Subject: Small survey AUV for water-quality work

Hello,

We survey coasts and lakes, and want a torpedo-shaped micro AUV that one person can carry to the beach, launch by hand and recover. It runs programmed transects and dives, so it need not hover. We expect to take 60 a year.

It must work to 300 m in the sea, run 10 hours at 2.5 knots and reach 6 knots for short spells against a tide. If power fails, it must float up by itself. We change between sea and lake on site, with hand tools and without opening the dry part. Please keep it under 11 kg and inside a case of 1,400 x 250 x 250 mm.

It carries our three-sensor sonde: 76 mm in diameter, 200 mm long, with sensors that reach 128 mm further, 1.3 kg in all, and its plug on the axis at the back. The sensors need free passing water and protection from knocks. It also carries our Doppler velocity log, 66 mm across and 25 mm high, which looks down with four beams 22.5 degrees off vertical and is held by four M3 screws on a 28 mm square.

At the surface we need satellite position, a radio link, a flashing light and wireless transfer of missions and data. It must charge within 12 hours. Transfer and charging both happen with the hull closed.

The vehicle gets dropped on slipways and laid on decks. Whatever steers it, and the guard that we want round the propeller, must each take a 100 N shove.

We aim at 4,000 euros a vehicle for the parts made to drawing, and can put no more than 5,000 euros in total into tooling. How and where they are made is up to you.

Regards,
Survey operations

The designer's answer:

## What 300 m and ten hours ask for

At 300 m the sea presses with 1,025 x 9.81 x 300 = 3.0 MPa. At 6 knots (3.1 m/s) the flow pressure is 4.9 kPa; on a 120 mm hull with a drag coefficient near 0.5 that is about 28 N, so I design for 30 N of thrust. At 2.5 knots the drag falls to 5.2 N, or 6.7 W of useful work. At 35% overall efficiency, propulsion then draws about 19 W.

Thirty 18650 cells of 3.6 V and 3.5 Ah hold 378 Wh, which allows 37 W for ten hours. That leaves 18 W for computer, sensors and radio. The cells are wired 6S5P, for 21.6 V.

## Flooded nose, dry body, wet motor

One dry hull round everything would need a pressure-proof seal at each sensor. I flood the front 480 mm instead and keep the battery, electronics and fin drives dry. The sonde's sensors lie in a cage with ten slots 18 mm wide and an open mouth. The log looks out through a 70 mm window in the nose sleeve.

The dry tube is 6061-T6, 120 mm outside with a 4 mm wall. As a long tube it buckles at E/(4(1-v²)) x (t/r)³ = 6.3 MPa, twice the working pressure. A 3 mm wall gives 2.6 MPa by the same sum, so it would depend on support from the tube's ends. Acetal would need about 11 mm for equal stiffness, and its bore of 49 mm radius is too small for the cells, which reach 53 mm from the axis. Bulkhead and tail cone each enter the tube with a spigot and two O-rings.

## Three fins that clear the deck

Four fins in a cross would put one straight down. Four in an X, with tips 110 mm from the axis, would reach 78 mm below it, past the hull's 60 mm, and the vehicle would lie on its fins. With three fins, one of them upright, the lower tips reach about 56 mm when centred. Hard over, they reach about 75 mm and would carry the vehicle, so the controller must centre them before the key is pulled. It also saves a servo and a seal.

At 6 knots a fin of about 0.003 m² lifts at most 15 N, within about 10 mm of its shaft, so it asks 0.15 N m. Seal and bearing friction at depth is estimated at 0.08 N m running and 0.17 N m at break-out, still to be tested. The sum is 0.23 N m running and 0.32 N m to start. The drive gives 0.3 N m rated and 0.72 N m peak, from a 0.45 N m servo through 20 and 36 teeth.

The 8 mm stainless shaft runs in an acetal bush by the skin and a ball bearing about 33 mm further in. A 100 N shove on the tip puts 100 x 95.5/32.5 = 294 N on the bush and 194 N on the bearing. The sea pushes each shaft inward with 150 N. All three bearings sit in one aluminium hub, where these thrusts cancel. The gear stops on a ledge of the cone at 33 degrees, so a knock does not wind up the servo without limit.

## A motor that runs wet

A dry motor would need a seal on a 6 mm shaft turning at 4,000 rpm, rubbing at 1.3 m/s under 3 MPa. I use a flooded outrunner with potted windings, so the only seal is a static one under its connector. Two acetal bushes carry the shaft, with seawater as their lubricant.

The propeller has 60 mm of pitch, so at 4,000 rpm it would advance 4.0 m/s without slip, against the 3.1 m/s needed. The motor's 0.35 N m gives 147 W at that speed. Thirty newtons at 6 knots takes 93 W, so the propeller must reach 63% efficiency.

Propeller torque also rolls the hull. The battery hangs low and puts the weight about 5.2 mm under the buoyancy, which rights 97 N x 5.2 mm = 0.5 N m. The rated 0.35 N m would heel the vehicle about 44 degrees. Four cambered vanes in the guard turn the swirl back, and the controller limits torque to 0.2 N m until the fins have way on.

## One mast for handle, antennas and light

Aluminium blocks radio, so the antennas must stand outside the tube. A separate handle and antenna pod would cost more drag and more holes. One clear resin mast, 67 mm high, does both jobs and shows the beacon. It is printed hollow and poured solid, so it has no air to crush.

Lifting puts about 97 N on it, and more until the nose has drained. Two aluminium posts pass through the tube and are drawn down from inside with about 1.2 and 0.7 kN, so the lift does not unload their seals. The charging socket sits in the mast's rear. The start key closes it, and the key's magnet works a reed switch in the resin.

## Making sixty a year

The 5,000 euros for tooling rules out moulds for a dozen plastic parts. Cage, clamp, cradle, fins, propeller, collar, guard and cell holders are therefore printed in PA12 powder, which needs no tools and allows undercuts and curved vanes. Hull parts, posts, shafts and bushes are turned, with seal seats cut in few chuckings. Tray and ballast plates are laser cut. Servos, motor, computer, motor controller, connectors and bearings are bought.

## Floating level in sea and lake

The vehicle displaces 9.8 litres, so fresh water carries it 9.8 x 25 = 245 g less than the sea. Five 34 g plates, three 10 g rings and a 38 g foot weight come off for a lake: 238 g, all weighed in water. The plates lie under the nose sleeve, the others in the guard, so the dry hull stays shut. A sliding weight under the sonde sets the pitch.

## Wiring, assembly and service

All the mast's leads pass through its potted stem to one plug. Motor leads run round a service loop and through the bearing hub to the neck. Payload leads cross the bulkhead in wet connectors and have slack for plugging.

The tail is built first: hub, fin shafts, servo module, thruster. The tray with battery and boards bolts to it, the tube slides over both, and the bulkhead closes the front. Guard, fins and nose follow. A fin comes off with two screws and leaves its seal alone.

## Check against the brief

- **Depth 300 m:** to be tested by pressure proof. The tube's thinnest spot between its end seals is under the mast pin's seal, where 2.35 mm of wall remains: 2.5 x 3.0 x 60/2.35 = about 190 MPa at the hole's edge, against about 275 MPa yield. At 300 m the depth sensor sees 30.2 + 1.0 = 31.2 bar, air pressure included. A 30 bar sensor would fall 1.2 bar short, so I fit one for 100 bar in the same M10 port.
- **10 hours at 2.5 knots:** to be tested; it holds if the average draw stays under 37 W and the cells give their full 378 Wh. What cold, aged cells still give has to be worked out.
- **6 knots:** to be tested; it hangs on the propeller's efficiency.
- **Floats up without power:** to be tested in the tank; the trim sum gives 1.3 N light.
- **Sea and lake, dry part shut:** met for access, as plates, rings and foot weight all lie outside the dry hull; the balance in each water is to be tested in the tank.
- **Under 11 kg:** met. The rating is 9.5 kg; as ballasted for the sea, the trim sum gives 9.9 kg.
- **Case:** met: 1,230 mm long, about 191 wide and 187 high, or about 214 x 202 with the fins hard over.
- **Sonde and log:** both fit: the clamp's bore is 76.4 mm, and the log has its 70 mm window and holes on a 28 mm square. Flow at the sensors is to be tested, and so are the log's beams, whose edges clear the window by only about 1 mm.
- **Position, radio, light, wireless transfer:** fitted; range to be tested.
- **Charging in 12 hours:** to be tested; 17.5 Ah at 2 A takes 8.8 hours before the current tapers.
- **Drops on slipways:** not shown; a drop height must be agreed, and cage, sensors, fins, guard and mast tested from it.
- **100 N on a fin:** missed on paper. Shoved sideways, the shaft's flatted stub is estimated at 185 MPa, close to the 205 MPa of annealed 316. Shoved fore or aft at the tip, it bends across the cross screw's hole: 194 N x 15 mm / 12.7 mm³ = about 230 MPa. The shaft needs a stronger steel or a thicker stub, and then the test.
- **100 N on the guard:** to be tested; the slanting struts see about 30 MPa in bending, against about 45 for PA12.
- **Cost:** not costed, so neither the 4,000 euros a vehicle nor the 5,000 for tooling is shown; both need quotes at 60 a year. Printing without moulds, turned bar, laser-cut ballast and stock servos serve it.

Two more weaknesses stay open. The handle lies about 65 mm ahead of the weight, so the vehicle hangs some 30 degrees tail down when carried. The mast must move aft, unless the buyer can launch it like that. The trim rings can be reached only with guard and cap off; whether that suits a change on site is also a question to the buyer.

design.py (build123d, millimetres) builds the pieces and their assembly, and ends with product, the parts list, where each made piece names the folder of its shop programs. Its other words: bodies: what moves as one, the first standing still; joins: how the copies of a body hold; joints: a tree, each at 0 in the pose drawn; couples: gears, screws, belts and cables; cables: drawn only; order: each copy with the way it comes from, and how far; show: about six seconds of the product at work; yearly: how many are made in a year; spec: the ratings, loads, sizes and flows of such a product; drives: what moves each axis; tools: tool points with their payload; balances: it walks, flies, swims or balances. Part 1 of 4:

FILE: design.py
"""X runs aft from the nose. Pieces that lie on the hull's axis are built along their own z (aft) with y up;
pieces of a fin drive are built with z along the fin's shaft and x aft."""
from math import acos, atan, atan2, cos, degrees, hypot, pi, radians, sin, sqrt, tan

from build123d import *


# ---------------------------------------------------------------- stations
LENGTH, HULL_R = 1230, 60
AXIS_Z = HULL_R
CAGE_L, NOSE_L, FLANGE_L, TUBE_L, CONE_L, COLLAR_L, MOUNT_T, GUARD_L = 185, 480, 5, 510, 140, 26, 4, 43
TUBE_X = NOSE_L + FLANGE_L
CONE_X = TUBE_X + TUBE_L
NECK_X = CONE_X + CONE_L
MOUNT_X = NECK_X + COLLAR_L
GUARD_X = MOUNT_X + MOUNT_T
CAP_X = GUARD_X + GUARD_L

# ---------------------------------------------------------------- screws and threads
# Threads in metal that have no lock nut go in with medium threadlocker, which also keeps the sea out of them
PITCH = {2.5: 0.45, 3: 0.5, 4: 0.7, 5: 0.8, 6: 1, 10: 1.5}  # ISO metric
CLEAR = {2.5: 2.7, 3: 3.4, 4: 4.5}  # ISO 273 clearance holes
SINK_D, SUNK = 7, 0.14  # seat of an ISO 10642 M3 head, and how far the head lies below the face
INSERT_D, INSERT_L = 4, 4  # M3 heat-set insert

# ---------------------------------------------------------------- hull joints
BORE_R, SEAT_R, SEAT_L = 56, 56.5, 26  # tube bore and its H8 seal seats
SPIGOT_R, SPIGOT_L, SPIGOT_BORE_R = SEAT_R - 0.05, 24, 47
LEAD_L, LEAD_H = 1.5, 0.55  # 20 degree lead-in for the O-rings
GROOVES, GROOVE_W, GROOVE_R = (10.5, 17), 4, 54.1  # from the seam, for ISO 3601 O-rings 105 x 3, which they stretch by 3 %
SEAM_ANGLES = [90 + 72 * k for k in range(5)]  # five screws to a ring, one on top
SEAM_SCREW, NOSE_SCREW, SEAM_TAP = 5, 7, 6.4  # screws from the seam on tube and nose; thread depth
LAND_R, LAND_L, LAND_LEAD = 57.3, 7, 2.4  # the screws sit in a wider land, so that the O-rings pass 0.3 under their holes
PRY_D, PRY_R, PRY_DEPTH, PRY_ANGLES = 12, 63.6, 2, (102, 282)  # two notches at each sealed seam take a screwdriver to open it
PRINT_PLAY = 0.3  # a side, where a printed piece slides into another
WET_SEAT_L = 15
FACE_GROOVE = (2.1, 1.15)  # width and depth of a face seal's groove for 1.5 mm cord
EDGE = 0.4


def seated_bore(length, seat):
    """The seat at one end of a tube, as (z, r) from the mouth inward."""
    return [(length, SEAT_R + LEAD_H), (length - LEAD_L, SEAT_R), (length - seat, SEAT_R), (length - seat - LEAD_L, BORE_R)]


SEALED_BORE = [(TUBE_L, LAND_R + 0.35), (TUBE_L - 0.5, LAND_R + 0.05), (TUBE_L - LAND_L - 0.2, LAND_R + 0.05), (TUBE_L - LAND_L - 0.2 - LAND_LEAD, SEAT_R), *seated_bore(TUBE_L, SEAT_L)[2:]]
SEALED_SPIGOT = [(SPIGOT_L, SPIGOT_R - LEAD_H), (SPIGOT_L - LEAD_L, SPIGOT_R), (LAND_L + 0.6, SPIGOT_R), (LAND_L, LAND_R), (0, LAND_R), (0, HULL_R - EDGE), (-EDGE, HULL_R)]  # from the seam


# ---------------------------------------------------------------- nose
MOUTH_R, TAPER_L, TAPER_ARC, CAGE_WALL = 45, 75, 195, 4
SLOTS, SLOT_W, SLOT_FROM, SLOT_TO, SLOT_NOSE, SLOT_CORNER = 10, 18, 26, 170, 22, 4
SLEEVE_L = NOSE_L - CAGE_L
LOG_X, LOG_D, LOG_WINDOW = NOSE_L - 64, 66, 70  # Doppler velocity log and its opening in the sleeve's belly
LOG_TOP, LOG_RIM, LOG_H, LOG_SCREWS = -29, 16, 25, 14
SONDE_D, SONDE_L, SONDE_X = 76, 200, 172  # a 76 mm three-port sonde
SENSOR_R, SENSOR_ANGLES = 22, (150, 270, 30)
SONDE_SEAT = SONDE_X + SONDE_L + 0.5  # floor of the cradle's cup
CLAMP_X, CLAMP_RING_L, CLAMP_L, CLAMP_R, CLAMP_SLIT = CAGE_L - 12, 24, 39, 42, 3.5
CLAMP_EAR, CLAMP_SCREW, M4_WASHER_T = 8, (46.5, 32), 0.8  # half width over the ears; the screw's y and z
CLAMP_LIP_R, CLAMP_LIP_T = 34.5, 3
VENT_D, VENT_ANGLES = 5, (81, 99)  # let the air out along the top of the flooded nose
FOAM_X, FOAM_L, FOAM_R, FOAM_BORE_R, FOAM_GAP = CLAMP_X + CLAMP_L, 71.5, 55, 38.5, 0.3
FOAM_SLOT, FLOAT_X, FLOAT_L, FLOAT_FOOT = 54, 377, 48, 18  # the foam lies high: the rings are open below, and a block tops the bay ahead of the wet plugs
REBATE_L, REBATE_H = 16, 7  # in the block's aft edge: the wet plugs' cables bend down in it while a plug is off its socket
CRADLE_X, CRADLE_T, CRADLE_HALF, CHEEK_TOP = FOAM_X + 2 * (FOAM_L + FOAM_GAP), 4, 30, -6
CRADLE_SCREWS = [(-16, -16), (16, -16)]
WEIGHTS, WEIGHT_SIZE, WEIGHT_HOLES, WEIGHT_X, WEIGHT_Z = 3, (56, 22, 4), 36, 436, -18  # plates to a stack, of none to four; one stack on each cheek of the cradle
RAIL_X, RAIL_TOP, RAIL_FLOOR, RAIL_HALF, RAIL_KERB, RAIL_CHANNEL = FOAM_X + 1, -49, 2.5, 24, 4, 10  # the cradle's rail, under the sonde
SLIDER_SIZE, SLIDER_SCREWS, SLIDER_TRAVEL = (50, 40, 10), 20, 88
SLIDER_X, SLIDER_SET = (RAIL_X + CRADLE_X) / 2, 6  # the middle of its travel, and how far aft of that it levels the vehicle

# ---------------------------------------------------------------- front bulkhead, from its wet face
WEB_T, CUP_L, CUP_R, WEB_TAP = 12, 14, 50, 7.2
PORT_D, PORT_HEAD, PORT_THREAD_L = 10, 6, 13  # M10 ports for face-sealed fittings
PORTS = {"sonde": (-28, 20), "log": (28, 20), "depth": (0, 36), "vacuum": (0, 8)}  # the wet plugs stand clear of cheeks and foam, for finger and thumb
ANODES, ANODE_D, ANODE_L = [(-39, -12), (39, -12)], 16, 10
SOCKET_L, WET_PLUG_L = 16, 36

# ---------------------------------------------------------------- mast, from its front foot on the hull's top
MAST_X = TUBE_X + 53
MAST_ROWS = [(-4, 0, 172, 15), (9, 1, 171, 15), (19, 3, 168, 14.5), (28, 6, 164, 13.5), (38, 12, 151, 13), (47, 19, 136, 13),
             (54, 27, 122, 11.5), (60, 37, 109, 9), (64, 47, 97, 6.5), (66, 55, 88, 4), (67, 64, 79, 1.5)]  # z, front, rear, half width; the flanks are hollow under a shoulder
MAST_PLAN = [(0.02, 0.36), (0.07, 0.56), (0.16, 0.7), (0.3, 0.9), (0.45, 1), (0.6, 0.88), (0.75, 0.54), (0.9, 0.24), (0.98, 0.08)]
HAND_HOLE = [(19, -6), (21, 16), (27, 30), (36, 39), (47, 43), (56, 39), (60, 28), (60, 12), (60, -6)]
HAND_FLARE = [(6, -6), (8, 22), (19, 43), (37, 55), (58, 60), (70, 56), (74, 36), (75, 14), (78, -6)]
HAND_HALF = 17
BOSS_X, BOSS_Z, OVERHANG_Z = 130, 15, 27
FAIRING_ROWS = [(BOSS_X, 11, 11), (118, 12.6, 9.5), (106, 13.8, 6.5), (93, 13.8, 1.5)]  # the key's boss runs forward to a point: x, half width, half height
# Two posts carry the mast, a stem under its body and a pin in its front leg; each stands on a spot face over a face seal, and the shell stands clear of the paint
POST_DOWN, SHELL_GAP = 15, 0.2
STEM_X, STEM_D, STEM_HOLE, STEM_WAIST_D, STEM_BORE, STEM_WELL_D, STEM_WELL_FLOOR = 88, 13, 13.5, 9, 6, 8, 2
STEM_BOSS_D, STEM_SPOT, STEM_RING_D, STEM_PILOT_D, STEM_UP = 22, 1.1, 16, 10.6, 8.5
PLATE_D, PLATE_W, PLATE_FROM, PLATE_TO, PLATE_SCREWS, PLATE_SCREW_L = 35, 24, 3, 6, (22, 18), 12  # the stem's plate, which is screwed to the shell
NUT_W, NUT_T, NUT_Z = 5.5, 1.8, 12  # DIN 562 M3 square nuts, which slide into the shell from its chamber
PIN_X, PIN_D, PIN_WAIST_D, PIN_FLANGE_D, PIN_SPOT, PIN_SEAL_D = 11, 8, 4.5, 13.5, 0.5, 11.8
PIN_THREAD, PIN_SEAT, PIN_RUN_OUT, PIN_UP = 6, 2, 2.5, 16
CHAMBER_XS, CHAMBER_W, CHAMBER_TOP, POTTING_LEVEL = (74, 107), 11, 17, 0.5
KEY_BUSH_D, KEY_FLANGE_D, KEY_FLANGE_T, KEY_GROOVE, KEY_GROOVE_D, KEY_WAY, BOND_GAP = 14, 18, 1.5, -3, 12, 7, 0.5
ANTENNA_X, ANTENNA_D, ANTENNA_L, ANTENNA_TOP = 74, 8, 42, 56
GNSS_X, GNSS_D, GNSS_L, GNSS_TOP = 87, 10, 30, 55
WIFI_X, WIFI_D, WIFI_L, WIFI_TOP = 109, 4, 28, 47
BEACON_X, BEACON_W, BEACON_L, BEACON_T, BEACON_TOP, BEACON_WELL = 100, 10, 28, 1, 48, 9
LED_YS, LED_RESISTOR, LED_ROOM = (10, 2), 3.2, (4, 6.4, 1)  # along the board; the room of one LED with its resistor
REED_X, REED_Z, REED_D, REED_L, REED_SLOT, MAGNET_D = 132, 29, 2.2, 14, 3, 8  # in the overhang above the key, whose magnet gives it 3 mT
SADDLE_W, SADDLE_H, SADDLE_WALL, SADDLE_FLOAT = 20, 10, 8, 2  # a saddle floats that far each way along its slot
SADDLE_TOP = sqrt(BORE_R ** 2 - (SADDLE_W / 2) ** 2)
GRIP_Z, GRIP_L, GRIP_TIP = SADDLE_TOP - SADDLE_H / 2 - HULL_R, 10, 1.25  # the saddles' cone-point screws

# ---------------------------------------------------------------- tail cone, from its seam
NECK_R, SHOULDER_L, SHOULDER_ARC, NECK_ARC = 20, 5, 140, 70
_RUN, _RISE = CONE_L - SHOULDER_L, SHOULDER_ARC + NECK_ARC - HULL_R + NECK_R
CONE_SLOPE = atan2(_RUN, _RISE) - acos((SHOULDER_ARC + NECK_ARC) / hypot(_RUN, _RISE))
CONE_SKIN = [(0, HULL_R), (SHOULDER_L, HULL_R),
             (SHOULDER_L + SHOULDER_ARC * sin(CONE_SLOPE), HULL_R - SHOULDER_ARC * (1 - cos(CONE_SLOPE)), SHOULDER_ARC),
             (CONE_L - NECK_ARC * sin(CONE_SLOPE), NECK_R + NECK_ARC * (1 - cos(CONE_SLOPE))), (CONE_L, NECK_R, -NECK_ARC)]
GEAR_ROOM_R, LEDGE_Z, LEDGE_R, CONE_FLOOR = 42.5, 63, 34, 107  # the ledge carries the bearing hub and stops the fins' gears
CONE_ROOM = [(-SPIGOT_L, SPIGOT_BORE_R + 0.5), (0.5 - SPIGOT_L, SPIGOT_BORE_R), (1, SPIGOT_BORE_R), (10, 54), (26, 54),
             (46, GEAR_ROOM_R), (LEDGE_Z, GEAR_ROOM_R), (LEDGE_Z, LEDGE_R), (84, LEDGE_R), (CONE_FLOOR, 23.5)]
PILOT_R, PILOT_L, WELL_R, WELL_FLOOR = 12.5, 2, 11, 119  # thruster pilot, and a well that takes a 15 mm socket spanner for the motor's connector
NECK_SCREW_R, NECK_SCREW_ANGLES, NECK_TAP = 17, (45, 135, 225, 315), 7.6  # the heads pass outside the stator
MOUTH_SCREWS, MOUTH_TAP = (49.5, 9), 6.5  # four, in a rectangle about the axis
TAIL_ANODE_Z, TAIL_ANODE_SEAT, TAIL_ANODE_L = 128, 16, 5  # sunk into the neck's underside, with its screw through to the flooded well
MODULE_ANGLES = (30, 150, 270)  # between the fins

# ---------------------------------------------------------------- fins and their drives; z is measured from the hull's axis
FIN_X, FIN_ANGLES, FIN_RANGE, FIN_GAP = CONE_X + 55, (90, 210, 330), 30, 1.5
FIN_ROWS = [(37, -42, 32, 13), (50, -38, 32.5, 13), (62, -31, 33.5, 12.5), (71, -25, 35.5, 11), (80, -18, 38, 9), (88, -9, 41, 7),
            (97, 2, 44, 5), (102, 11, 45.5, 4), (106, 22, 47, 3), (109, 34, 47, 2.2), (110, 40, 46, 1.6)]  # z, leading edge, trailing edge, thickness
FIN_FOIL = [(0.03, 0.46), (0.12, 0.82), (0.3, 1), (0.5, 0.9), (0.75, 0.56)]
FIN_TRAIL = 1  # trailing edge
FIN_SCREW_X, FIN_SCREW_Z, FIN_SCREW_FACE = 6.5, 60, 5
SHAFT_D, SHAFT_PLAY, SHAFT_END, STUB_D, STUB_PLAY = 8, 0.05, 11.5, 7, 0.03  # the stub and its cross hole pass the seal without touching it
STUB_FLATS, FLAT_RUN_OUT = 6.1, 1  # two flats key the gear over its whole length, and bear 100 MPa when a knock of 4.3 N m throws it on its stop
NECK_D, BLADE_W, BLADE_T, BLADE_ROOT, BLADE_FROM, BLADE_TO = 9, 20, 4, 51.5, 55.5, 70.5  # the blade flares from its root to its full width
NECK_TO, NECK_BLEND, NECK_RUN_OUT = 61, 2.5, 2  # the round neck runs on up the blade, and blends into it at its sides and its top
GEAR_TOP, FIN_PLAY, END_PLAY = 39, 0.3, 0.1
GLAND_END, GLAND_SEAT, GLAND_TOP, GLAND_D, GLAND_FLANGE_D, GLAND_PLAY, GLAND_BORE = GEAR_TOP + FIN_PLAY, 47.5, 49, 15, 17, 0.05, 8.3
GLAND_GROOVE, GLAND_GROOVE_D, SEAL_FLOOR, SMALL_GROOVE_W = 45, 12.6, 42, 2  # for 1.5 mm cord
BUSH_WALL, BUSH_L, BUSH_RIM, BUSH_FLANGE = 1.25, 4, 2.5, 1  # the rim is measured from the shaft
BUSH_PRESS, BUSH_CLOSE = 0.08, 0.1  # a bush is bored that much over size, and closes as it is pressed in
SEAL_D = SHAFT_D + 2 * BUSH_WALL
BEARING_BORE, BEARING_D, BEARING_W, BEARING_RING_D, BEARING_Z = 6, 13, 5, 8.2, 12  # ball bearing 686, 33 inside the bush; the shaft slides into it, so that no force passes the balls
BEARING_SEAT_D = BEARING_D - 0.01  # M7
MODULE, LEADER_Z, FOLLOWER_Z, BACKLASH, GEAR_W = 0.8, 20, 36, 0.08, 4.5
GEAR_CENTRES = MODULE * (LEADER_Z + FOLLOWER_Z) / 2
GEAR_SLEEVE_D, CROSS_Z, FIN_STOP = 12.6, 29.5, FIN_RANGE + 3
SERVO_BASE, SERVO_W, SERVO_FROM, SERVO_TO, SERVO_DECK, SERVO_BOSS = 5, 15, -27.5, 7.5, 31.5, 34  # 35 x 15 x 29 mini servo
SERVO_TAB_Z, SERVO_TAB_L, SERVO_TAB_T, SERVO_LEAD_Z, SERVO_LEAD_W = 24.5, 7, 2, 9, 4
SERVO_SCREWS = [(x, y) for x in (SERVO_FROM - SERVO_TAB_L / 2, SERVO_TO + SERVO_TAB_L / 2) for y in (-4.5, 4.5)]
SERVO_X = FIN_X - GEAR_CENTRES
SPLINE_TEETH, SPLINE_D, SPLINE_ROOT = 25, 5.9, 5.4  # standard 25T servo spline
MOUTH_X = CONE_X - SPIGOT_L
HUB_FRONT, HUB_BACK = SERVO_TO + SERVO_TAB_L - GEAR_CENTRES, CONE_X + LEDGE_Z - FIN_X  # from the fins' plane
HUB_R, HUB_BORE, HUB_FLAT, HUB_FLANGE_T, HUB_RELIEF_D, HUB_SCREW_R, HUB_TAP = 21, 16, 24, 4, 11, 38, 7
CORE_T, CORE_PILOT_L, CORE_SCREW_R = 5, 3, 16
WIRE_WAY, WIRE_WAY_R = 12.5, 27.5  # passes the phase leads with their plug

# ---------------------------------------------------------------- thruster
STRUT_T, STRUT_RUN, STRUT_CHORD, STRUT_ANGLES, TONGUE_W, TONGUE_R, TONGUE_L = 6, 20, 13, (0, 90, 180, 270), 8, 47, 11
GUARD_R, GUARD_AFT_R, GUARD_MOUTH_R, THROAT_R = 48, 47, 43, 39.5
LUG_R, LUG_W, LUG_L, LUG_SCREW, GUARD_BANDS, GUARD_STEP = 51, 12, 18, 5.5, (5, GUARD_L - 4), 0.4
FOOT_D, FOOT_AT = 39, 20
FOOT_FLOOR, DISC_D, DISC_T, DISC_HOLES = 44, 34, 6, 25  # the foot holds one weight, which comes off with its screws
HUB_PLACES, HUB_WEIGHTS, HUB_RING_BORE, HUB_RING_T = 5, 3, 16, 2  # rings under the tail cap; plastic blanks fill the places that weights don't
VANE_T, VANE_L, VANE_FLOOR = 3, 13, 3
VANE_BEND, VANE_IN, VANE_OUT = 19, 15, -12  # the vanes turn the propeller's swirl back, and so take about half its torque off the hull
CAP_L, CAP_R, CAP_ARC, CAP_TIP, CAP_PILOT_R, CAP_PILOT_L, CAP_TAP = LENGTH - CAP_X, 19, 44, 3, 6, 1, 10
STATOR_D, STATOR_BORE, STATOR_L, STATOR_AT, POST_L, MOUNT_RIM = 28, 12, 17, 6, 23, 2.2  # from the mount's front face
MOTOR_PLUG_L, BOOT_D, BOOT_L = 21, 15, 8  # the stator's leads are soldered and potted in the plug's boot, so they have no splices
LEAD_R, LEAD_ANGLES, LEAD_HOLE = 9.5, (30, 150, 270), 3.2  # phase leads in their sleeves
CUP_D, CUP_FLOOR, CUP_WALL, CUP_HOLE, CUP_FLANGE, CUP_RIM = 13.2, 18.3, 1, 2, 22.3, 23.9  # the cup over the shaft's end, from the collar's front
CUP_SEAT_R, CUP_SEAT_L = WELL_R + 0.5, 2  # the collar's ledge for that cup, which lets the motor's plug pass
FLOOD_D, FLOOD_Z, RINSE_D, RINSE_Z, RINSE_SPREAD = 4, 4.5, 3, 18.5, 27  # holes above and below flood, vent and drain the plug's room
WEEP_D, WEEP_Z = 1.5, 4.8  # across the mount, between its bushes
ROTOR_D, ROTOR_BORE, ROTOR_END_T, ROTOR_HUB_D = 35, 29, 3, 10  # the bell's hub reaches through the propeller
BELL_HOLE, BELL_HOLE_R, PEG_D, PEG_L = 4, 11, 3.5, 2.5  # six holes in the bell: three flush it, three take the propeller's pegs
PROP_SHAFT_D, RACE_D, RACE_T, PROP_END_PLAY = 6, 12, 1, 0.5  # a DIN 988 shim is the race for the astern thrust
CLIP_GROOVE_D, CLIP_D, CLIP_T, CLIP_LAND = 5, 11, 0.7, 1.5  # DIN 6799
WIDE_WASHER_D, WIDE_WASHER_T = 15, 1.2  # ISO 7093 M5
SHOULDER_D, SHOULDER_T = 14, 2  # squares the bell, and takes the thrust ahead
POST_BORE = PROP_SHAFT_D + 2 * BUSH_WALL
ROTOR_X = MOUNT_X + POST_L + BUSH_FLANGE + END_PLAY + SHOULDER_T  # inner face of the bell
DRIVE_D, DRIVE_FLAT, DRIVE_SEAT_L, DRIVE_L, DRIVE_THREAD_L = 5, 2.4, 5, 14, 7.8  # the bell's flatted seat and the M5 end
SHIM_X = MOUNT_X - PILOT_L - BUSH_FLANGE - RACE_T - PROP_END_PLAY + END_PLAY  # where the shim bears on the clip
PROP_R, PROP_PITCH, BLADES, PROP_HUB_T, BLADE_X = 38, 60, 3, 3, 1186
BLADE_ROWS = [(14, 18, 3.6), (22, 24, 3), (30, 27, 2.4), (35, 23, 2), (39, 14, 1.6)]  # radius, chord, thickness

# ---------------------------------------------------------------- chassis and battery
TRAY_FROM, TRAY_Z, TRAY_T, TRAY_BEND, TRAY_HALF, TRAY_LIP = 516, 9, 2, 2, 45, 12
TRAY_TO, TRAY_NOTCH, NOTCH_HALF = MOUTH_X - 0.5, MOUTH_X - 19, 28
BRACKET_SIZE, BRACKET_WALL, BRACKET_SHELF_T, BRACKET_SCREWS = (20, 25, 30), 8, 6, (18, 74)  # the screws' pattern along and across the tray
TRAY_WINDOW = (896, 14, 72)  # x, length and width of the opening for the power board's lower plugs
RING_XS, RING_T, RING_R, RING_BORE_R, RING_TOP, RING_BAR, RING_SCREW_Y = (531, 638, 876), 8, BORE_R - 0.4, 51, 28, 8, 20
LIMBER_D, LIMBER_ANGLES, PROBE_SIZE, PROBE_Z = 5, (258, 282), (3, 6, 14), -55.5  # bilge water runs under rings and holders to a probe at each end
COUPLER_Z, COUPLER_SCREWS, COUPLER_FLANGE, COUPLER_BODY, COUPLER_NOSE = -7, 47, (53, 12.5), (41.3, 10.9), (38.4, 7.9)  # D-sub, shell size B
COUPLER_T, COUPLER_GAP, COUPLER_TAIL, JACK_STUD = 1, 6, 9, 15
GROMMET_AT, GROMMET_D, GROMMET_HOLE, GROMMET_BORE = (622, -15), 12.5, 10, 7
CELL_D, CELL_L, CELL_PITCH, CELL_TOP, CELL_SHOULDER = 18.4, 65, 19.5, -4, 63.8  # IEC 18650
HALF_BLOCK = [((0.5 + column * cos(radians(30))) * CELL_PITCH, CELL_TOP - (row + column / 2) * CELL_PITCH) for column, row in ((0, 0), (0, 1), (0, 2), (1, 0), (1, 1))]
BLOCK_XS = [654 + 74 * k for k in range(3)]
HOLDER_T, HOLDER_HALF, HOLDER_R, SHIELD_T = 10, 38, 55.3, 0.5
BUS_T, BUS_GAP, TAB_Y, TAB_Z, TAP_Z = 0.3, 3, 41, -24, -14  # solder tabs of the terminal plates and of the bridge plates
STANDOFF_D, STANDOFF_L, LOWER_STANDOFF_L, BOARD_T = 4.2, 8, 12, 1.6
BOARD_Z = TRAY_Z + STANDOFF_L
UNDER_Z = TRAY_Z + TRAY_T - LOWER_STANDOFF_L
PLUG_H, POWER_PLUG_H, COAX_H = 8, 18, 2.5
# Boards: centre x, size, hole pattern; plugs as (ways, x, y, angle), JST PH unless XT30, male or female, or U.FL
XT30 = ("XT30-M", "XT30-F")
CONTROL_X, CONTROL_SIZE, CONTROL_HOLES = 562, (80, 72), (72, 64)
# Plugs within reach of each other differ in ways or gender wherever a swap would do harm
CONTROL_PLUGS = {"J1": (10, 18, -26, 0), "J2": (11, 34, 13, 90), "J3": (6, 20, 26, 0), "J4": (5, -32, 0, 90), "J5": (4, -32, -20, 90), "J6": (4, -32, 20, 90)}
RADIO_X, RADIO_SIZE, RADIO_HOLES = 692, (60, 60), (52, 52)
RADIO_PLUGS = {"J1": (11, -24, 9, 90), "J2": (2, -24, -12, 90), "J3": ("U.FL", -12, -25.5, 270), "J4": ("U.FL", 25.5, 8, 0)}
POWER_X, POWER_SIZE, POWER_HOLES = 884, (100, 76), (92, 68)
POWER_PLUGS = {"J3": (10, -44, -17, 90), "J4": (4, -44, 4, 90), "J5": (3, 44, 0, 90), "J6": (3, 44, -22, 90), "J7": (3, 44, 22, 90)}
POWER_UNDER = {"J1": ("XT30-M", 12, -26, 90), "J2": ("XT30-F", 12, 0, 270), "J8": (3, 12, 15, 90), "J9": (2, 12, 27, 90)}
COMPUTER_X, COMPUTER_SIZE, COMPUTER_HOLES, COMPUTER_SHIFT = 766, (85, 56), (58, 49), 10  # Raspberry Pi hole pattern
COMPUTER_PLUGS = {"WLAN": ("U.FL", -20, -18, 0)}
PROTECTION_AT, PROTECTION_SIZE, PROTECTION_HOLES = (929, -28), (46, 26, 5), 38
DRIVE_AT, DRIVE_SIZE, DRIVE_HOLES = (930, 6), (34, 22, 7), 30
PHASE_PLUG, PHASE_Y = (16, 12, 5.4), 1
DRYER_SIZE = (50, 10, 28)

# ---------------------------------------------------------------- trim
# Weighed in water: a cheek plate is 34 g (6 of 8 are on), a hub ring 10 g (3 of 5), the foot's weight 38 g, a keel plate 38 g (3 of 6). No screw changes its length.
# The keel takes up the scatter of the build, 1.1 N each way. Cheeks, hub and foot suit water and sensors: for a lake, five plates, the rings and the foot's weight come off.
# The sliding weight then sets the pitch without steps, 8 degrees nose down and 6 nose up, which spans two hub rings.
KEEL_X, KEEL_SIZE, KEEL_TOP, KEEL_PLATES, KEEL_SCREWS = 591, (80, 30, 2), -31, 3, 36  # its screws take none to six plates
HANGER_L, HANGER_T, HANGER_W, HANGER_FLANGE = 50, 12, 22, 3
KEEL_SCREW_L, KEEL_INSERT_D, KEEL_INSERT_L = 20, 5, 8  # M4 screws from below, in heat-set inserts


# ================================================================ helpers
def polar(r, angle):
    return r * cos(radians(angle)), r * sin(radians(angle))


def corners(size):
    return [(i * size[0] / 2, j * size[1] / 2) for i in (-1, 1) for j in (-1, 1)]


def outline(points, plane=Plane.XY):
    """A face through corners (u, v); a third number is the radius of the arc that ends there, positive clockwise."""
    with BuildSketch(plane) as sketch:
        with BuildLine():
            for a, b in zip(points, points[1:] + points[:1]):
                RadiusArc(a[:2], b[:2], b[2]) if len(b) == 3 else Line(a[:2], b[:2])
        make_face()
    return sketch.sketch


def half_section(points):
    """Half of a round piece's section, as (z, r)."""
    return outline(points, Plane.ZX)


def radial(z, angle, r=0):
    """A place on a round piece: its z points outward and its x aft."""
    return Location(Plane((*polar(r, angle), z), x_dir=(0, 0, 1), z_dir=(*polar(1, angle), 0)))


def station(x):
    """A place on the hull's axis: its z points aft and its y up."""
    return Location(Plane((x, 0, AXIS_Z), x_dir=(0, 1, 0), z_dir=(1, 0, 0)))


FLIP = Rot(0, 180, 0)
ON_BASE = (Align.CENTER, Align.CENTER, Align.MIN)
HANGING = (Align.CENTER, Align.CENTER, Align.MAX)


def round_bar(d, z0, z1, mode=Mode.ADD):
    with Locations((0, 0, z0)):
        Cylinder(d / 2, z1 - z0, align=ON_BASE, mode=mode)


def block(x0, x1, y0, y1, z0, z1, mode=Mode.ADD):
    with Locations((x0, y0, z0)):
        Box(x1 - x0, y1 - y0, z1 - z0, align=Align.MIN, mode=mode)


def drill_depth(d, depth):
    return depth + 2.5 * PITCH[d]


def tapped_hole(d, depth):
    round_bar(d, -depth, 0.1, Mode.SUBTRACT)
    round_bar(d - PITCH[d], -drill_depth(d, depth), 0, Mode.SUBTRACT)


def insert_hole():
    round_bar(INSERT_D, -INSERT_L - 1.5, 0.5, Mode.SUBTRACT)


def countersunk_hole(depth):
    CounterSinkHole(CLEAR[3] / 2, SINK_D / 2, depth, counter_sink_angle=90)


def seam_screws(z, r):
    return [radial(z, angle, r) for angle in SEAM_ANGLES]


def pry_notches(z0, z1):
    with Locations(*[polar(PRY_R, angle) for angle in PRY_ANGLES]):
        round_bar(PRY_D, z0, z1, Mode.SUBTRACT)


def ring_groove(z, width, inner, outer):
    return half_section([(z, inner), (z + width, inner), (z + width, outer), (z, outer)])


def gear_outline(teeth, first):
    """Involute teeth of 20 degrees, the first at that angle."""
    pitch_r = MODULE * teeth / 2
    base_r, tip_r, root_r = pitch_r * cos(radians(20)), pitch_r + MODULE, pitch_r - 1.25 * MODULE
    involute = lambda r: tan(acos(min(base_r / r, 1))) - acos(min(base_r / r, 1))
    half = lambda r: degrees((pi * MODULE / 2 - BACKLASH) / (2 * pitch_r) + involute(pitch_r) - involute(r))
    radii = [root_r + (tip_r - root_r) * k / 5 for k in range(6)]
    with BuildSketch() as sketch:
        with BuildLine():
            for k in range(teeth):
                mid, step = first + 360 * k / teeth, 360 / teeth
                Spline([polar(r, mid - half(r)) for r in radii])
                RadiusArc(polar(tip_r, mid - half(tip_r)), polar(tip_r, mid + half(tip_r)), -tip_r)
                Spline([polar(r, mid + half(r)) for r in radii[::-1]])
                RadiusArc(polar(root_r, mid + half(root_r)), polar(root_r, mid + step - half(root_r)), -root_r)
        make_face()
    return sketch.sketch


def spline_points(play=0):
    return [polar(((SPLINE_D, SPLINE_ROOT)[k % 2] - play) / 2, 180 * k / SPLINE_TEETH) for k in range(2 * SPLINE_TEETH)]


def flatted_hole(z0, z1):
    """The D-shaped bore that fits the propeller shaft's seat."""
    with BuildSketch(Plane.XY.offset(z0)) as sketch:
        Circle(PROP_SHAFT_D / 2)
        with Locations((DRIVE_FLAT + 0.05, 0)):
            Rectangle(2, DRIVE_D, align=(Align.MIN, Align.CENTER), mode=Mode.SUBTRACT)
    extrude(sketch.sketch, z1 - z0, mode=Mode.SUBTRACT)


# ================================================================ hull and nose
def plain_tube(length, aft):
    return half_section([(0, HULL_R - EDGE), (EDGE, HULL_R), (length - EDGE, HULL_R), (length, HULL_R - EDGE), *aft, *[(length - z, r) for z, r in aft[::-1]]])


STEM_SPOT_D, PIN_SPOT_D = STEM_BOSS_D + 0.5, PIN_FLANGE_D + 0.5


def make_hull_tube():
    with BuildPart() as part:
        revolve(plain_tube(TUBE_L, SEALED_BORE), Axis.Z)
        with Locations(*seam_screws(SEAM_SCREW, HULL_R), *seam_screws(TUBE_L - SEAM_SCREW, HULL_R)):
            countersunk_hole(6)
        with Locations(radial(MAST_X - TUBE_X + STEM_X, 90, HULL_R)):
            Hole(STEM_HOLE / 2, 6)
            Hole(STEM_SPOT_D / 2, STEM_SPOT)
        with Locations(radial(MAST_X - TUBE_X + PIN_X, 90, HULL_R)):
            Hole(PIN_D / 2, 6)
            Hole(PIN_SPOT_D / 2, PIN_SPOT)
            Hole(PIN_SEAL_D / 2, PIN_SPOT + FACE_GROOVE[1])
    return part.part


def make_nose_sleeve():
    with BuildPart() as part:
        revolve(plain_tube(SLEEVE_L, seated_bore(SLEEVE_L, WET_SEAT_L)), Axis.Z)
        with Locations(*seam_screws(NOSE_SCREW, HULL_R), *seam_screws(SLEEVE_L - NOSE_SCREW, HULL_R)):
            countersunk_hole(6)
        with Locations(radial(LOG_X - CAGE_L, 270, HULL_R)):
            Hole(LOG_WINDOW / 2, 25)
    return part.part


def make_sensor_cage():
    inner = HULL_R - CAGE_WALL
    with BuildPart() as part:
        revolve(half_section([(0, MOUTH_R - 2.5), (0, MOUTH_R - 1.5), (1, MOUTH_R + 0.3, 2), (TAPER_L, HULL_R, TAPER_ARC), (CAGE_L - EDGE, HULL_R), (CAGE_L, HULL_R - EDGE),
                              *seated_bore(CAGE_L, WET_SEAT_L - 2), (TAPER_L, inner), (2, MOUTH_R - CAGE_WALL + 0.3, CAGE_WALL - TAPER_ARC)]), Axis.Z)
        with BuildSketch(*[Plane(radial(0, 90 + 360 * k / SLOTS, 40)) for k in range(SLOTS)]):
            with Locations(((SLOT_FROM + SLOT_NOSE + SLOT_TO) / 2, 0)):
                slot = Rectangle(SLOT_TO - SLOT_FROM - SLOT_NOSE, SLOT_W)
            fillet(slot.vertices().group_by(Axis.X)[-1], SLOT_CORNER)
            with Locations((SLOT_FROM + SLOT_NOSE, 0)):
                Ellipse(SLOT_NOSE, SLOT_W / 2)
        extrude(amount=HULL_R - 38, mode=Mode.SUBTRACT)
        with Locations(*seam_screws(CAGE_L - NOSE_SCREW, HULL_R)):
            countersunk_hole(6)
    return part.part


BULKHEAD_END = FLANGE_L + SPIGOT_L
BULKHEAD_DRY = [(FLANGE_L + z, r) for z, r in SEALED_SPIGOT]
BULKHEAD_WET = [(-CUP_L, SPIGOT_R - LEAD_H), (LEAD_L - CUP_L, SPIGOT_R), (0, SPIGOT_R), (0, HULL_R - EDGE), (EDGE, HULL_R)]
DRY_CUP = [(BULKHEAD_END, CUP_R + 0.5), (BULKHEAD_END - 0.5, CUP_R), (WEB_T + 4, CUP_R), (WEB_T, CUP_R - 4, 4)]
WET_CUP = [(-CUP_L, CUP_R + 0.5), (0.5 - CUP_L, CUP_R), (-0.8, CUP_R), (0, CUP_R - 0.8, 0.8)]


def make_front_bulkhead():
    """Closes the dry hull and carries the flooded nose."""
    with BuildPart() as part:
        revolve(half_section([(-CUP_L, 0), *BULKHEAD_WET, *BULKHEAD_DRY[::-1], (BULKHEAD_END, 0)]), Axis.Z)
        revolve(half_section([*DRY_CUP, (WEB_T, 0), (BULKHEAD_END, 0)]), Axis.Z, mode=Mode.SUBTRACT)
        revolve(half_section([*WET_CUP, (0, 0), (-CUP_L, 0)]), Axis.Z, mode=Mode.SUBTRACT)
        for z in GROOVES:
            revolve(ring_groove(FLANGE_L + z, GROOVE_W, GROOVE_R, HULL_R), Axis.Z, mode=Mode.SUBTRACT)
        with Locations(*seam_screws(FLANGE_L + SEAM_SCREW, LAND_R)):
            tapped_hole(3, SEAM_TAP)
        with Locations(*seam_screws(-NOSE_SCREW, SPIGOT_R)):
            Hole(1.5, 8)
        with Locations(*PORTS.values()):
            Hole(PORT_D / 2)
        with Locations(*[Pos(*at) * FLIP for at in CRADLE_SCREWS + ANODES]):
            tapped_hole(4, WEB_TAP)
        pry_notches(FLANGE_L - PRY_DEPTH, FLANGE_L)
    return part.part


def make_sonde_clamp():
    """Joins cage and sleeve, and grips the sonde in a slit collar; its lip sets the sonde's depth and keeps it docked, and two lugs keep the foam upright."""
    outer, bore, stop = SEAT_R - PRINT_PLAY, SONDE_D / 2 + 0.2, SONDE_X - CLAMP_X
    y, z = CLAMP_SCREW
    with BuildPart() as part:
        revolve(half_section([(stop, bore), (stop, CLAMP_LIP_R), (stop - CLAMP_LIP_T, CLAMP_LIP_R), (stop - CLAMP_LIP_T, CLAMP_R), (0, CLAMP_R), (0, outer - 1), (1, outer),
                              (CLAMP_RING_L - 1, outer), (CLAMP_RING_L, outer - 1), (CLAMP_RING_L, CLAMP_R), (CLAMP_L, CLAMP_R), (CLAMP_L, bore + 1), (CLAMP_L - 1, bore)]), Axis.Z)
        with GridLocations(FOAM_SLOT - 2 * FOAM_GAP - 4, 0, 2, 1):
            block(-2, 2, -44, -33, CLAMP_RING_L, CLAMP_L + 8)
        block(-CLAMP_EAR, CLAMP_EAR, CLAMP_R - 2, y + 6, CLAMP_RING_L + 1.5, CLAMP_L)
        block(-CLAMP_SLIT / 2, CLAMP_SLIT / 2, 0, HULL_R, CLAMP_RING_L, CLAMP_L, Mode.SUBTRACT)
        block(-HULL_R, HULL_R, -10, HULL_R, CLAMP_RING_L, CLAMP_RING_L + 1.5, Mode.SUBTRACT)
        with Locations(Pos(0, y, z) * Rot(0, 90, 0)):
            Hole(CLEAR[4] / 2, CLAMP_EAR + 1)
        with BuildSketch():  # flood ways
            for angle in SEAM_ANGLES:
                SlotArc(Edge.make_circle(48, start_angle=angle + 16, end_angle=angle + 56), 10)
            with Locations(*[polar(outer, angle) for angle in VENT_ANGLES]):
                Circle(VENT_D / 2)
        extrude(amount=CLAMP_RING_L, mode=Mode.SUBTRACT)
        with Locations(*[place for way in (-1, 1) for place in seam_screws(CAGE_L - CLAMP_X + way * NOSE_SCREW, outer)]):
            insert_hole()
    return part.part


FOAM_EDGE = 1
FOAM_OUTSIDE = [(FOAM_L, FOAM_R - FOAM_EDGE), (FOAM_L - FOAM_EDGE, FOAM_R), (0, FOAM_R)]
FOAM_INSIDE = [(FOAM_L, FOAM_BORE_R + FOAM_EDGE), (FOAM_L - FOAM_EDGE, FOAM_BORE_R), (0, FOAM_BORE_R)]


def make_buoyancy_ring():
    with BuildPart() as part:
        revolve(half_section(FOAM_OUTSIDE + FOAM_INSIDE[::-1]), Axis.Z)
        block(-FOAM_SLOT / 2, FOAM_SLOT / 2, -HULL_R, 0, 0, FOAM_L, Mode.SUBTRACT)
    return part.part


FLOAT_HALF = sqrt(FOAM_R ** 2 - FLOAT_FOOT ** 2)


def make_buoyancy_block():
    with BuildPart() as part:
        round_bar(2 * FOAM_R, 0, FLOAT_L)
        block(-HULL_R, HULL_R, -HULL_R, FLOAT_FOOT, 0, FLOAT_L, Mode.SUBTRACT)
        block(-HULL_R, HULL_R, FLOAT_FOOT, FLOAT_FOOT + REBATE_H, FLOAT_L - REBATE_L, FLOAT_L, Mode.SUBTRACT)
    return part.part


def make_payload_cradle():
    """Screwed to the bulkhead: a shelf for the velocity log, a cup for the sonde's aft end, cheeks for the trim weights and a slotted rail for the sliding one."""
    floor, foot, bore, stack = SONDE_SEAT - CRADLE_X, NOSE_L - CRADLE_X, SONDE_D / 2 + PRINT_PLAY, WEIGHT_X - CRADLE_X
    shelf, tip, middle = LOG_TOP + CRADLE_T, RAIL_X - CRADLE_X, SLIDER_X - CRADLE_X
    with BuildPart() as rail:
        round_bar(2 * RING_R, tip, 1)
        block(-RAIL_HALF, RAIL_HALF, -HULL_R, RAIL_TOP + RAIL_KERB, tip, 1, Mode.INTERSECT)
        block(-SLIDER_SIZE[1] / 2 - PRINT_PLAY, SLIDER_SIZE[1] / 2 + PRINT_PLAY, RAIL_TOP, 0, tip, 1, Mode.SUBTRACT)
        with BuildSketch(Plane.ZX.offset(RAIL_TOP - RAIL_FLOOR)):
            with Locations((middle, 0)):
                SlotCenterToCenter(SLIDER_TRAVEL + SLIDER_SCREWS, RAIL_CHANNEL)
        extrude(amount=-HULL_R, mode=Mode.SUBTRACT)
        with BuildSketch(Plane.ZX.offset(RAIL_TOP)):
            with Locations((middle, 0)):
                SlotCenterToCenter(SLIDER_TRAVEL + SLIDER_SCREWS, CLEAR[4])
        extrude(amount=-RAIL_FLOOR, mode=Mode.SUBTRACT)
    with BuildPart() as part:
        revolve(half_section([(0, bore + 1), (0, RING_R - 1), (1, RING_R), (CRADLE_T, RING_R), (CRADLE_T, CLAMP_R), (floor + CRADLE_T, CLAMP_R),
                              (floor + CRADLE_T, 0), (floor, 0), (floor, bore), (1, bore)]), Axis.Z)
        block(-CRADLE_HALF, CRADLE_HALF, LOG_TOP, shelf, floor, foot)
        block(-CRADLE_HALF, CRADLE_HALF, LOG_TOP, CHEEK_TOP, foot - CRADLE_T, foot)
        for side in (-1, 1):
            cheek = [(shelf, floor), (FLOAT_FOOT, floor), (FLOAT_FOOT, floor + 30), (CHEEK_TOP, floor + 44), (CHEEK_TOP, foot), (shelf, foot)]
            extrude(outline(cheek, Plane.YZ.offset(side * (CRADLE_HALF - 1.5))), 1.5, both=True)
            with Locations((side * (CRADLE_HALF - 3.5), 0, stack)):
                block(-3.5, 3.5, shelf, CHEEK_TOP, -WEIGHT_SIZE[0] / 2, WEIGHT_SIZE[0] / 2)
            with Locations(*[Pos(side * CRADLE_HALF, WEIGHT_Z, stack + way * WEIGHT_HOLES / 2) * Rot(0, 90 * side, 0) for way in (-1, 1)]):
                round_bar(INSERT_D, -8, 0.5, Mode.SUBTRACT)  # right through, so that one length of screw suits any stack
        round_bar(22, floor, floor + 12)
        Hole(8, floor + 13)
        with Locations(*CRADLE_SCREWS):
            Hole(CLEAR[4] / 2)
            Hole(5, floor + 5)  # for the driver
        with PolarLocations(48.5, 10):
            Hole(4, CRADLE_T + 1)
        with Locations((0, RING_R)):
            Hole(VENT_D / 2, CRADLE_T + 1)
        with Locations(Pos(0, LOG_TOP, LOG_X - CRADLE_X) * Rot(90, 0, 0)):
            Hole(10, CRADLE_T + 1)  # passes the log's wet plug
            with Locations(*corners((2 * LOG_SCREWS, 2 * LOG_SCREWS))):
                Hole(CLEAR[3] / 2, CRADLE_T + 1)
        add(rail.part)
        extrude(outline([(1 - CLAMP_R, CRADLE_T), (1 - RING_R, CRADLE_T), (1 - CLAMP_R, floor + CRADLE_T)], Plane.YZ), 3, both=True)  # gusset behind the rail
    return part.part


def make_trim_weight():
    with BuildPart() as part:
        with BuildSketch():
            RectangleRounded(*WEIGHT_SIZE[:2], 2)
            with GridLocations(WEIGHT_HOLES, 0, 2, 1):
                Circle(CLEAR[3] / 2, mode=Mode.SUBTRACT)
        extrude(amount=WEIGHT_SIZE[2])
    return part.part


def make_sliding_weight():
    """Sets the pitch; two screws clamp it to the cradle's rail from below."""
    with BuildPart() as part:
        Box(*SLIDER_SIZE, align=ON_BASE)
        with GridLocations(SLIDER_SCREWS, 0, 2, 1):
            Hole(2)
    return part.part


# ================================================================ mast
def mast_section(z, front, rear, half):
    side = [(front + u * (rear - front), v * half) for u, v in MAST_PLAN]
    with BuildSketch(Plane.XY.offset(z)) as sketch:
        with BuildLine():
            Spline([(rear, 0), *side[::-1], (front, 0), *[(x, -y) for x, y in side]], periodic=True)
        make_face()
    return sketch.sketch


def hand_section(y, points):
    with BuildSketch(Plane.XZ.offset(y)) as sketch:
        with BuildLine():
            Spline(points)
            Line(points[-1], points[0])
        make_face()
    return sketch.sketch


def fairing_section(x, half_width, half_height):
    with BuildSketch(Plane.YZ.offset(x)) as sketch:
        with Locations((0, BOSS_Z)):
            Ellipse(half_width, half_height)
    return sketch.sketch


def plate_plan(z, play=0):
    """The outline of the stem's plate, about the stem's axis."""
    with BuildSketch(Plane.XY.offset(z)) as sketch:
        Circle(PLATE_D / 2 + play)
        Rectangle(2 * PLATE_D, PLATE_W + 2 * play, mode=Mode.INTERSECT)
    return sketch.sketch


ON_BOSS, ON_STEM, ON_PIN = Pos(BOSS_X, 0, BOSS_Z) * Rot(0, 90, 0), Pos(STEM_X, 0, 0), Pos(PIN_X, 0, 0)
PLATE_HOLES = [ON_STEM * Pos(x, y) for x, y in corners(PLATE_SCREWS)]
PIN_THREAD_FROM, PIN_THREAD_TO = PIN_SEAT + PIN_RUN_OUT, PIN_UP + 1.5 * PITCH[PIN_THREAD]

def mast_hollow(foot):
    """The room that the potting fills, from that height up: the plate's recess, a chamber, wells for antennas and beacon, and ways to the key's socket and the reed switch."""
    with BuildPart() as part:
        extrude(ON_STEM * plate_plan(foot, PRINT_PLAY), PLATE_TO - foot)
        with BuildSketch(Plane.XY.offset(foot)):
            with Locations((sum(CHAMBER_XS) / 2, 0)):
                SlotCenterToCenter(CHAMBER_XS[1] - CHAMBER_XS[0], CHAMBER_W)
        extrude(amount=CHAMBER_TOP - foot)
        for x, d, top in ((ANTENNA_X, ANTENNA_D + BOND_GAP, ANTENNA_TOP), (GNSS_X, GNSS_D + BOND_GAP, GNSS_TOP), (BEACON_X, BEACON_WELL, BEACON_TOP), (WIFI_X, WIFI_D + BOND_GAP, WIFI_TOP)):
            with Locations((x, 0)):
                round_bar(d, CHAMBER_TOP, top)
        with Locations((BEACON_X, 0, CHAMBER_TOP)):
            Box(BEACON_W + 0.3, BEACON_T + 0.3, BEACON_TOP - CHAMBER_TOP, align=ON_BASE)
        with Locations(ON_BOSS):
            round_bar(KEY_WAY, CHAMBER_XS[1] - BOSS_X, KEY_FLANGE_T - PORT_THREAD_L)
        block(WIFI_X, BOSS_X - PORT_THREAD_L - 1, -REED_SLOT / 2, REED_SLOT / 2, BOSS_Z, OVERHANG_Z)
        block(WIFI_X, REED_X + REED_L, -REED_SLOT / 2, REED_SLOT / 2, OVERHANG_Z, REED_Z + REED_SLOT / 2)
    return part.part


def make_mast():
    """Handle, radome and beacon in one clear piece; it is screwed to its two posts and then poured solid, and no air in it joins the hull's."""
    hollow = mast_hollow(-3)
    with BuildPart() as part:
        loft([mast_section(*row) for row in MAST_ROWS])
        loft([hand_section(-HAND_HALF, HAND_FLARE), hand_section(0, HAND_HOLE), hand_section(HAND_HALF, HAND_FLARE)], mode=Mode.SUBTRACT)
        block(BOSS_X, 200, -20, 20, -10, OVERHANG_Z, Mode.SUBTRACT)
        loft([fairing_section(*row) for row in FAIRING_ROWS])
        with Locations(ON_BOSS):
            round_bar(KEY_BUSH_D + 0.2, -PORT_THREAD_L, 0, Mode.SUBTRACT)
            Cone(KEY_BUSH_D / 2 + 0.1, KEY_BUSH_D / 2 + 0.6, 1, align=HANGING, mode=Mode.SUBTRACT)
        with Locations(Pos(0, 0, -HULL_R) * Rot(0, 90, 0)):
            Cylinder(HULL_R + SHELL_GAP, 400, mode=Mode.SUBTRACT)
        add(hollow, mode=Mode.SUBTRACT)
        with Locations(*PLATE_HOLES):
            round_bar(CLEAR[3], PLATE_TO, PLATE_FROM + PLATE_SCREW_L + 1, Mode.SUBTRACT)
        with Locations(*[(STEM_X + way * PLATE_SCREWS[0] / 2, 0, NUT_Z) for way in (-1, 1)]):
            Box(NUT_W + PRINT_PLAY, PLATE_SCREWS[1] + NUT_W + PRINT_PLAY, NUT_T + PRINT_PLAY, align=ON_BASE, mode=Mode.SUBTRACT)
        with Locations(ON_PIN):
            round_bar(PIN_SPOT_D, -2, PIN_SEAT, Mode.SUBTRACT)
            round_bar(PIN_THREAD + 0.4, PIN_SEAT, PIN_THREAD_FROM, Mode.SUBTRACT)
            round_bar(PIN_THREAD, PIN_THREAD_FROM, PIN_THREAD_TO, Mode.SUBTRACT)
    return part.part


def post_foot(r, spot, flange_r):
    """A post from its end inside the hull to the rim of its flange, as (z, r)."""
    return [(-POST_DOWN, r - 0.5), (0.5 - POST_DOWN, r), (-spot, r), (-spot, flange_r)]


def post_waist(r, waist_r):
    """The cone that a saddle's screws bear on, and the room for their points."""
    return [(GRIP_Z + waist_r - r, r), (GRIP_Z, waist_r), (GRIP_Z + 3, waist_r), (GRIP_Z + 3, r)]


STEM_FOOT = [*post_foot(STEM_D / 2, STEM_SPOT, STEM_BOSS_D / 2), (PLATE_FROM, STEM_BOSS_D / 2), (PLATE_FROM, PLATE_D / 2)]
STEM_HEAD = [(STEM_UP, STEM_PILOT_D / 2 - EDGE), (STEM_UP - EDGE, STEM_PILOT_D / 2), (PLATE_TO, STEM_PILOT_D / 2), (PLATE_TO, PLATE_D / 2)]
STEM_WAIST = post_waist(STEM_D / 2, STEM_WAIST_D / 2)


def make_mast_stem():
    """Passes the mast's leads. Its plate is screwed to the shell, so that no load passes the potting, which the sea presses onto a shoulder in its bore."""
    with BuildPart() as part:
        revolve(half_section([(-POST_DOWN, STEM_BORE / 2), *STEM_FOOT, *STEM_HEAD[::-1], (STEM_UP, STEM_BORE / 2)]), Axis.Z)
        extrude(plate_plan(-POST_DOWN), POST_DOWN + STEM_UP, mode=Mode.INTERSECT)
        revolve(half_section(STEM_WAIST), Axis.Z, mode=Mode.SUBTRACT)
        revolve(ring_groove(-STEM_SPOT, FACE_GROOVE[1], STEM_RING_D / 2, STEM_RING_D / 2 + FACE_GROOVE[0]), Axis.Z, mode=Mode.SUBTRACT)
        round_bar(STEM_WELL_D, STEM_WELL_FLOOR, STEM_UP, Mode.SUBTRACT)
        with Locations(*corners(PLATE_SCREWS)):
            Hole(CLEAR[3] / 2)
    return part.part


PIN_R = (PIN_D - SHAFT_PLAY) / 2
PIN_FOOT, PIN_WAIST = post_foot(PIN_R, PIN_SPOT, PIN_FLANGE_D / 2), post_waist(PIN_R, PIN_WAIST_D / 2)
PIN_HEAD = [(PIN_UP, PIN_THREAD / 2 - 0.7), (PIN_UP - 0.7, PIN_THREAD / 2), (PIN_SEAT, PIN_THREAD / 2), (PIN_SEAT, PIN_FLANGE_D / 2)]


def make_mast_pin():
    """A solid stud, screwed into the handle's front leg, that takes its share of the lift."""
    with BuildPart() as part:
        revolve(half_section([(-POST_DOWN, 0), *PIN_FOOT, *PIN_HEAD[::-1], (PIN_UP, 0)]), Axis.Z)
        revolve(half_section(PIN_WAIST), Axis.Z, mode=Mode.SUBTRACT)
    return part.part


KEY_BUSH = [(-PORT_THREAD_L, KEY_BUSH_D / 2 - 0.5), (0.5 - PORT_THREAD_L, KEY_BUSH_D / 2), (0, KEY_BUSH_D / 2), (0, KEY_FLANGE_D / 2), (KEY_FLANGE_T, KEY_FLANGE_D / 2)]


def make_key_bush():
    """Bonded into the mast's boss, with a groove that keys the adhesive; it gives the key's socket its thread and its seal face."""
    with BuildPart() as part:
        revolve(half_section([(-PORT_THREAD_L, PORT_D / 2), *KEY_BUSH, (KEY_FLANGE_T, PORT_D / 2)]), Axis.Z)
        revolve(ring_groove(KEY_GROOVE - SMALL_GROOVE_W / 2, SMALL_GROOVE_W, KEY_GROOVE_D / 2, 8), Axis.Z, mode=Mode.SUBTRACT)
    return part.part


def saddle_length(post):
    return post + 2 * (SADDLE_FLOAT + SADDLE_WALL)


def saddle_ends(reach):
    """The places of a saddle's front and aft screw, that far from its middle."""
    return [Pos(way * reach, 0) * Rot(0, 90 * way, 0) for way in (-1, 1)]


def saddle(post):
    """Bears on the tube's bore with its long edges. It floats along its slot, so its two cone points press alike and draw the post straight down."""
    with BuildPart() as part:
        Box(saddle_length(post), SADDLE_W, SADDLE_H)
        with BuildSketch():
            SlotCenterToCenter(2 * SADDLE_FLOAT, post + 0.2)
        extrude(amount=SADDLE_H, both=True, mode=Mode.SUBTRACT)
        with Locations(*saddle_ends(saddle_length(post) / 2)):
            Hole(2.5, saddle_length(post) / 2)
    return part.part


def make_mast_saddle():
    """Its aft screw takes 0.8 N m, which draws the stem down with 1.2 kN."""
    return saddle(STEM_D)


def make_pin_saddle():
    """Its front screw takes 0.5 N m, which draws the pin down with 0.7 kN."""
    return saddle(PIN_D)


# ================================================================ tail
CONE_SPIGOT = [(-z, r) for z, r in SEALED_SPIGOT]
CONE_PILOT = [(CONE_L, PILOT_R - 0.05), (CONE_L + PILOT_L - EDGE, PILOT_R - 0.05), (CONE_L + PILOT_L, PILOT_R - 0.05 - EDGE)]
SPOT_D, ANODE_POCKET_D = GLAND_FLANGE_D + 1, ANODE_D + 0.5
ANODE_POCKET = radial(TAIL_ANODE_Z, 270, TAIL_ANODE_SEAT)
MOUTH_HOLES = [Pos(x, y, -SPIGOT_L) * FLIP for x, y in corners([2 * v for v in MOUTH_SCREWS])]
LEDGE_HOLES = [Pos(*polar(HUB_SCREW_R, angle), LEDGE_Z) * FLIP for angle in MODULE_ANGLES]


def make_tail_cone():
    with BuildPart() as part:
        revolve(half_section([(-SPIGOT_L, 0), *CONE_SPIGOT, *CONE_SKIN[1:], *CONE_PILOT, (CONE_L + PILOT_L, 0)]), Axis.Z)
        revolve(half_section([*CONE_ROOM, (CONE_FLOOR, 0), (-SPIGOT_L, 0)]), Axis.Z, mode=Mode.SUBTRACT)
        for z in GROOVES:
            revolve(ring_groove(-z - GROOVE_W, GROOVE_W, GROOVE_R, HULL_R), Axis.Z, mode=Mode.SUBTRACT)
        round_bar(2 * WELL_R, WELL_FLOOR, CONE_L + PILOT_L, Mode.SUBTRACT)
        Hole(PORT_D / 2)
        with Locations(*[radial(FIN_X - CONE_X, angle, GLAND_SEAT) for angle in FIN_ANGLES]):
            round_bar(SPOT_D, 0, 10, Mode.SUBTRACT)
            Hole(GLAND_D / 2, 9)
            Cone(GLAND_D / 2, GLAND_D / 2 + 0.35, 0.6, align=HANGING, mode=Mode.SUBTRACT)
        with Locations(*seam_screws(-SEAM_SCREW, LAND_R)):
            tapped_hole(3, SEAM_TAP)
        with Locations(*MOUTH_HOLES):
            tapped_hole(3, MOUTH_TAP)
        with Locations(*LEDGE_HOLES):
            tapped_hole(3, HUB_TAP)
        pry_notches(0, PRY_DEPTH)
        with Locations(*[(*polar(NECK_SCREW_R, angle), CONE_L) for angle in NECK_SCREW_ANGLES]):
            tapped_hole(3, NECK_TAP)
        with Locations(ANODE_POCKET):
            round_bar(ANODE_POCKET_D, 0, 10, Mode.SUBTRACT)
            Hole(1.5, TAIL_ANODE_SEAT - WELL_R + 1)
    return part.part


def fin_section(z, lead, trail, thick):
    side = [(lead + u * (trail - lead), max(v * thick, FIN_TRAIL) / 2) for u, v in FIN_FOIL]
    with BuildSketch(Plane.XY.offset(z)) as sketch:
        with BuildLine():
            Spline([(trail, FIN_TRAIL / 2), *side[::-1], (lead, 0), *[(x, -y) for x, y in side], (trail, -FIN_TRAIL / 2)])
            Line((trail, -FIN_TRAIL / 2), (trail, FIN_TRAIL / 2))
        make_face()
    return sketch.sketch


FIN_SCREWS = [Pos(way * FIN_SCREW_X, way * FIN_SCREW_FACE, FIN_SCREW_Z) * Rot(-90 * way, 0, 0) for way in (-1, 1)]  # one from each side


def neck_plan(z, play=0):
    """The section of a fin shaft where its round neck runs up the blade."""
    with BuildSketch(Plane.XY.offset(z)) as sketch:
        Circle(NECK_D / 2 + play)
        Rectangle(BLADE_W + 4 * play, BLADE_T + 2 * play)
        fillet(sketch.vertices().filter_by_position(Axis.X, -NECK_D / 2, NECK_D / 2).filter_by(lambda corner: corner.Y != 0), NECK_BLEND - play)
    return sketch.sketch


def blade_edge(play=0):
    """The blade seen edge on, as (y, z): the neck's top runs out into its faces."""
    half, top = BLADE_T / 2 + play, NECK_TO + play
    side = [(BLADE_W, 0), (BLADE_W, top), (BLADE_T / 2 + NECK_RUN_OUT, top), (half, NECK_TO + NECK_RUN_OUT, NECK_RUN_OUT - play), (half, BLADE_TO + 3 * play)]
    with BuildSketch(Plane.YZ) as sketch:
        add(outline([(0, 0), *side, (0, side[-1][1])]))
        mirror(about=Plane.YZ)
    return sketch.sketch


def blade_form(play=0):
    """What the mill leaves of the shaft's head."""
    with BuildPart() as part:
        extrude(neck_plan(0, play), BLADE_TO + 1)
        extrude(blade_edge(play), BLADE_W, both=True, mode=Mode.INTERSECT)
    return part.part


def make_fin():
    swept, socket = [(z + CONE_X - FIN_X, r + FIN_GAP, *arc) for z, r, *arc in CONE_SKIN], blade_form(PRINT_PLAY / 2)
    with BuildPart() as part:
        loft([fin_section(*row) for row in FIN_ROWS])
        revolve(outline([(swept[0][0], 0), *swept, (swept[-1][0], 0)]), Axis.X, mode=Mode.SUBTRACT)
        add(socket, mode=Mode.SUBTRACT)
        round_bar(GLAND_FLANGE_D + 1.5, 0, COLLAR_Z + 0.4, Mode.SUBTRACT)
        with Locations(*FIN_SCREWS):
            countersunk_hole(FIN_SCREW_FACE)
    return part.part


JOURNAL_R, STUB_R, TOE_R = (SHAFT_D - SHAFT_PLAY) / 2, (STUB_D - STUB_PLAY) / 2, (BEARING_BORE - STUB_PLAY) / 2
STUB_FLAT, FLAT_END = (STUB_FLATS - STUB_PLAY) / 2, GEAR_TOP + FLAT_RUN_OUT / 2
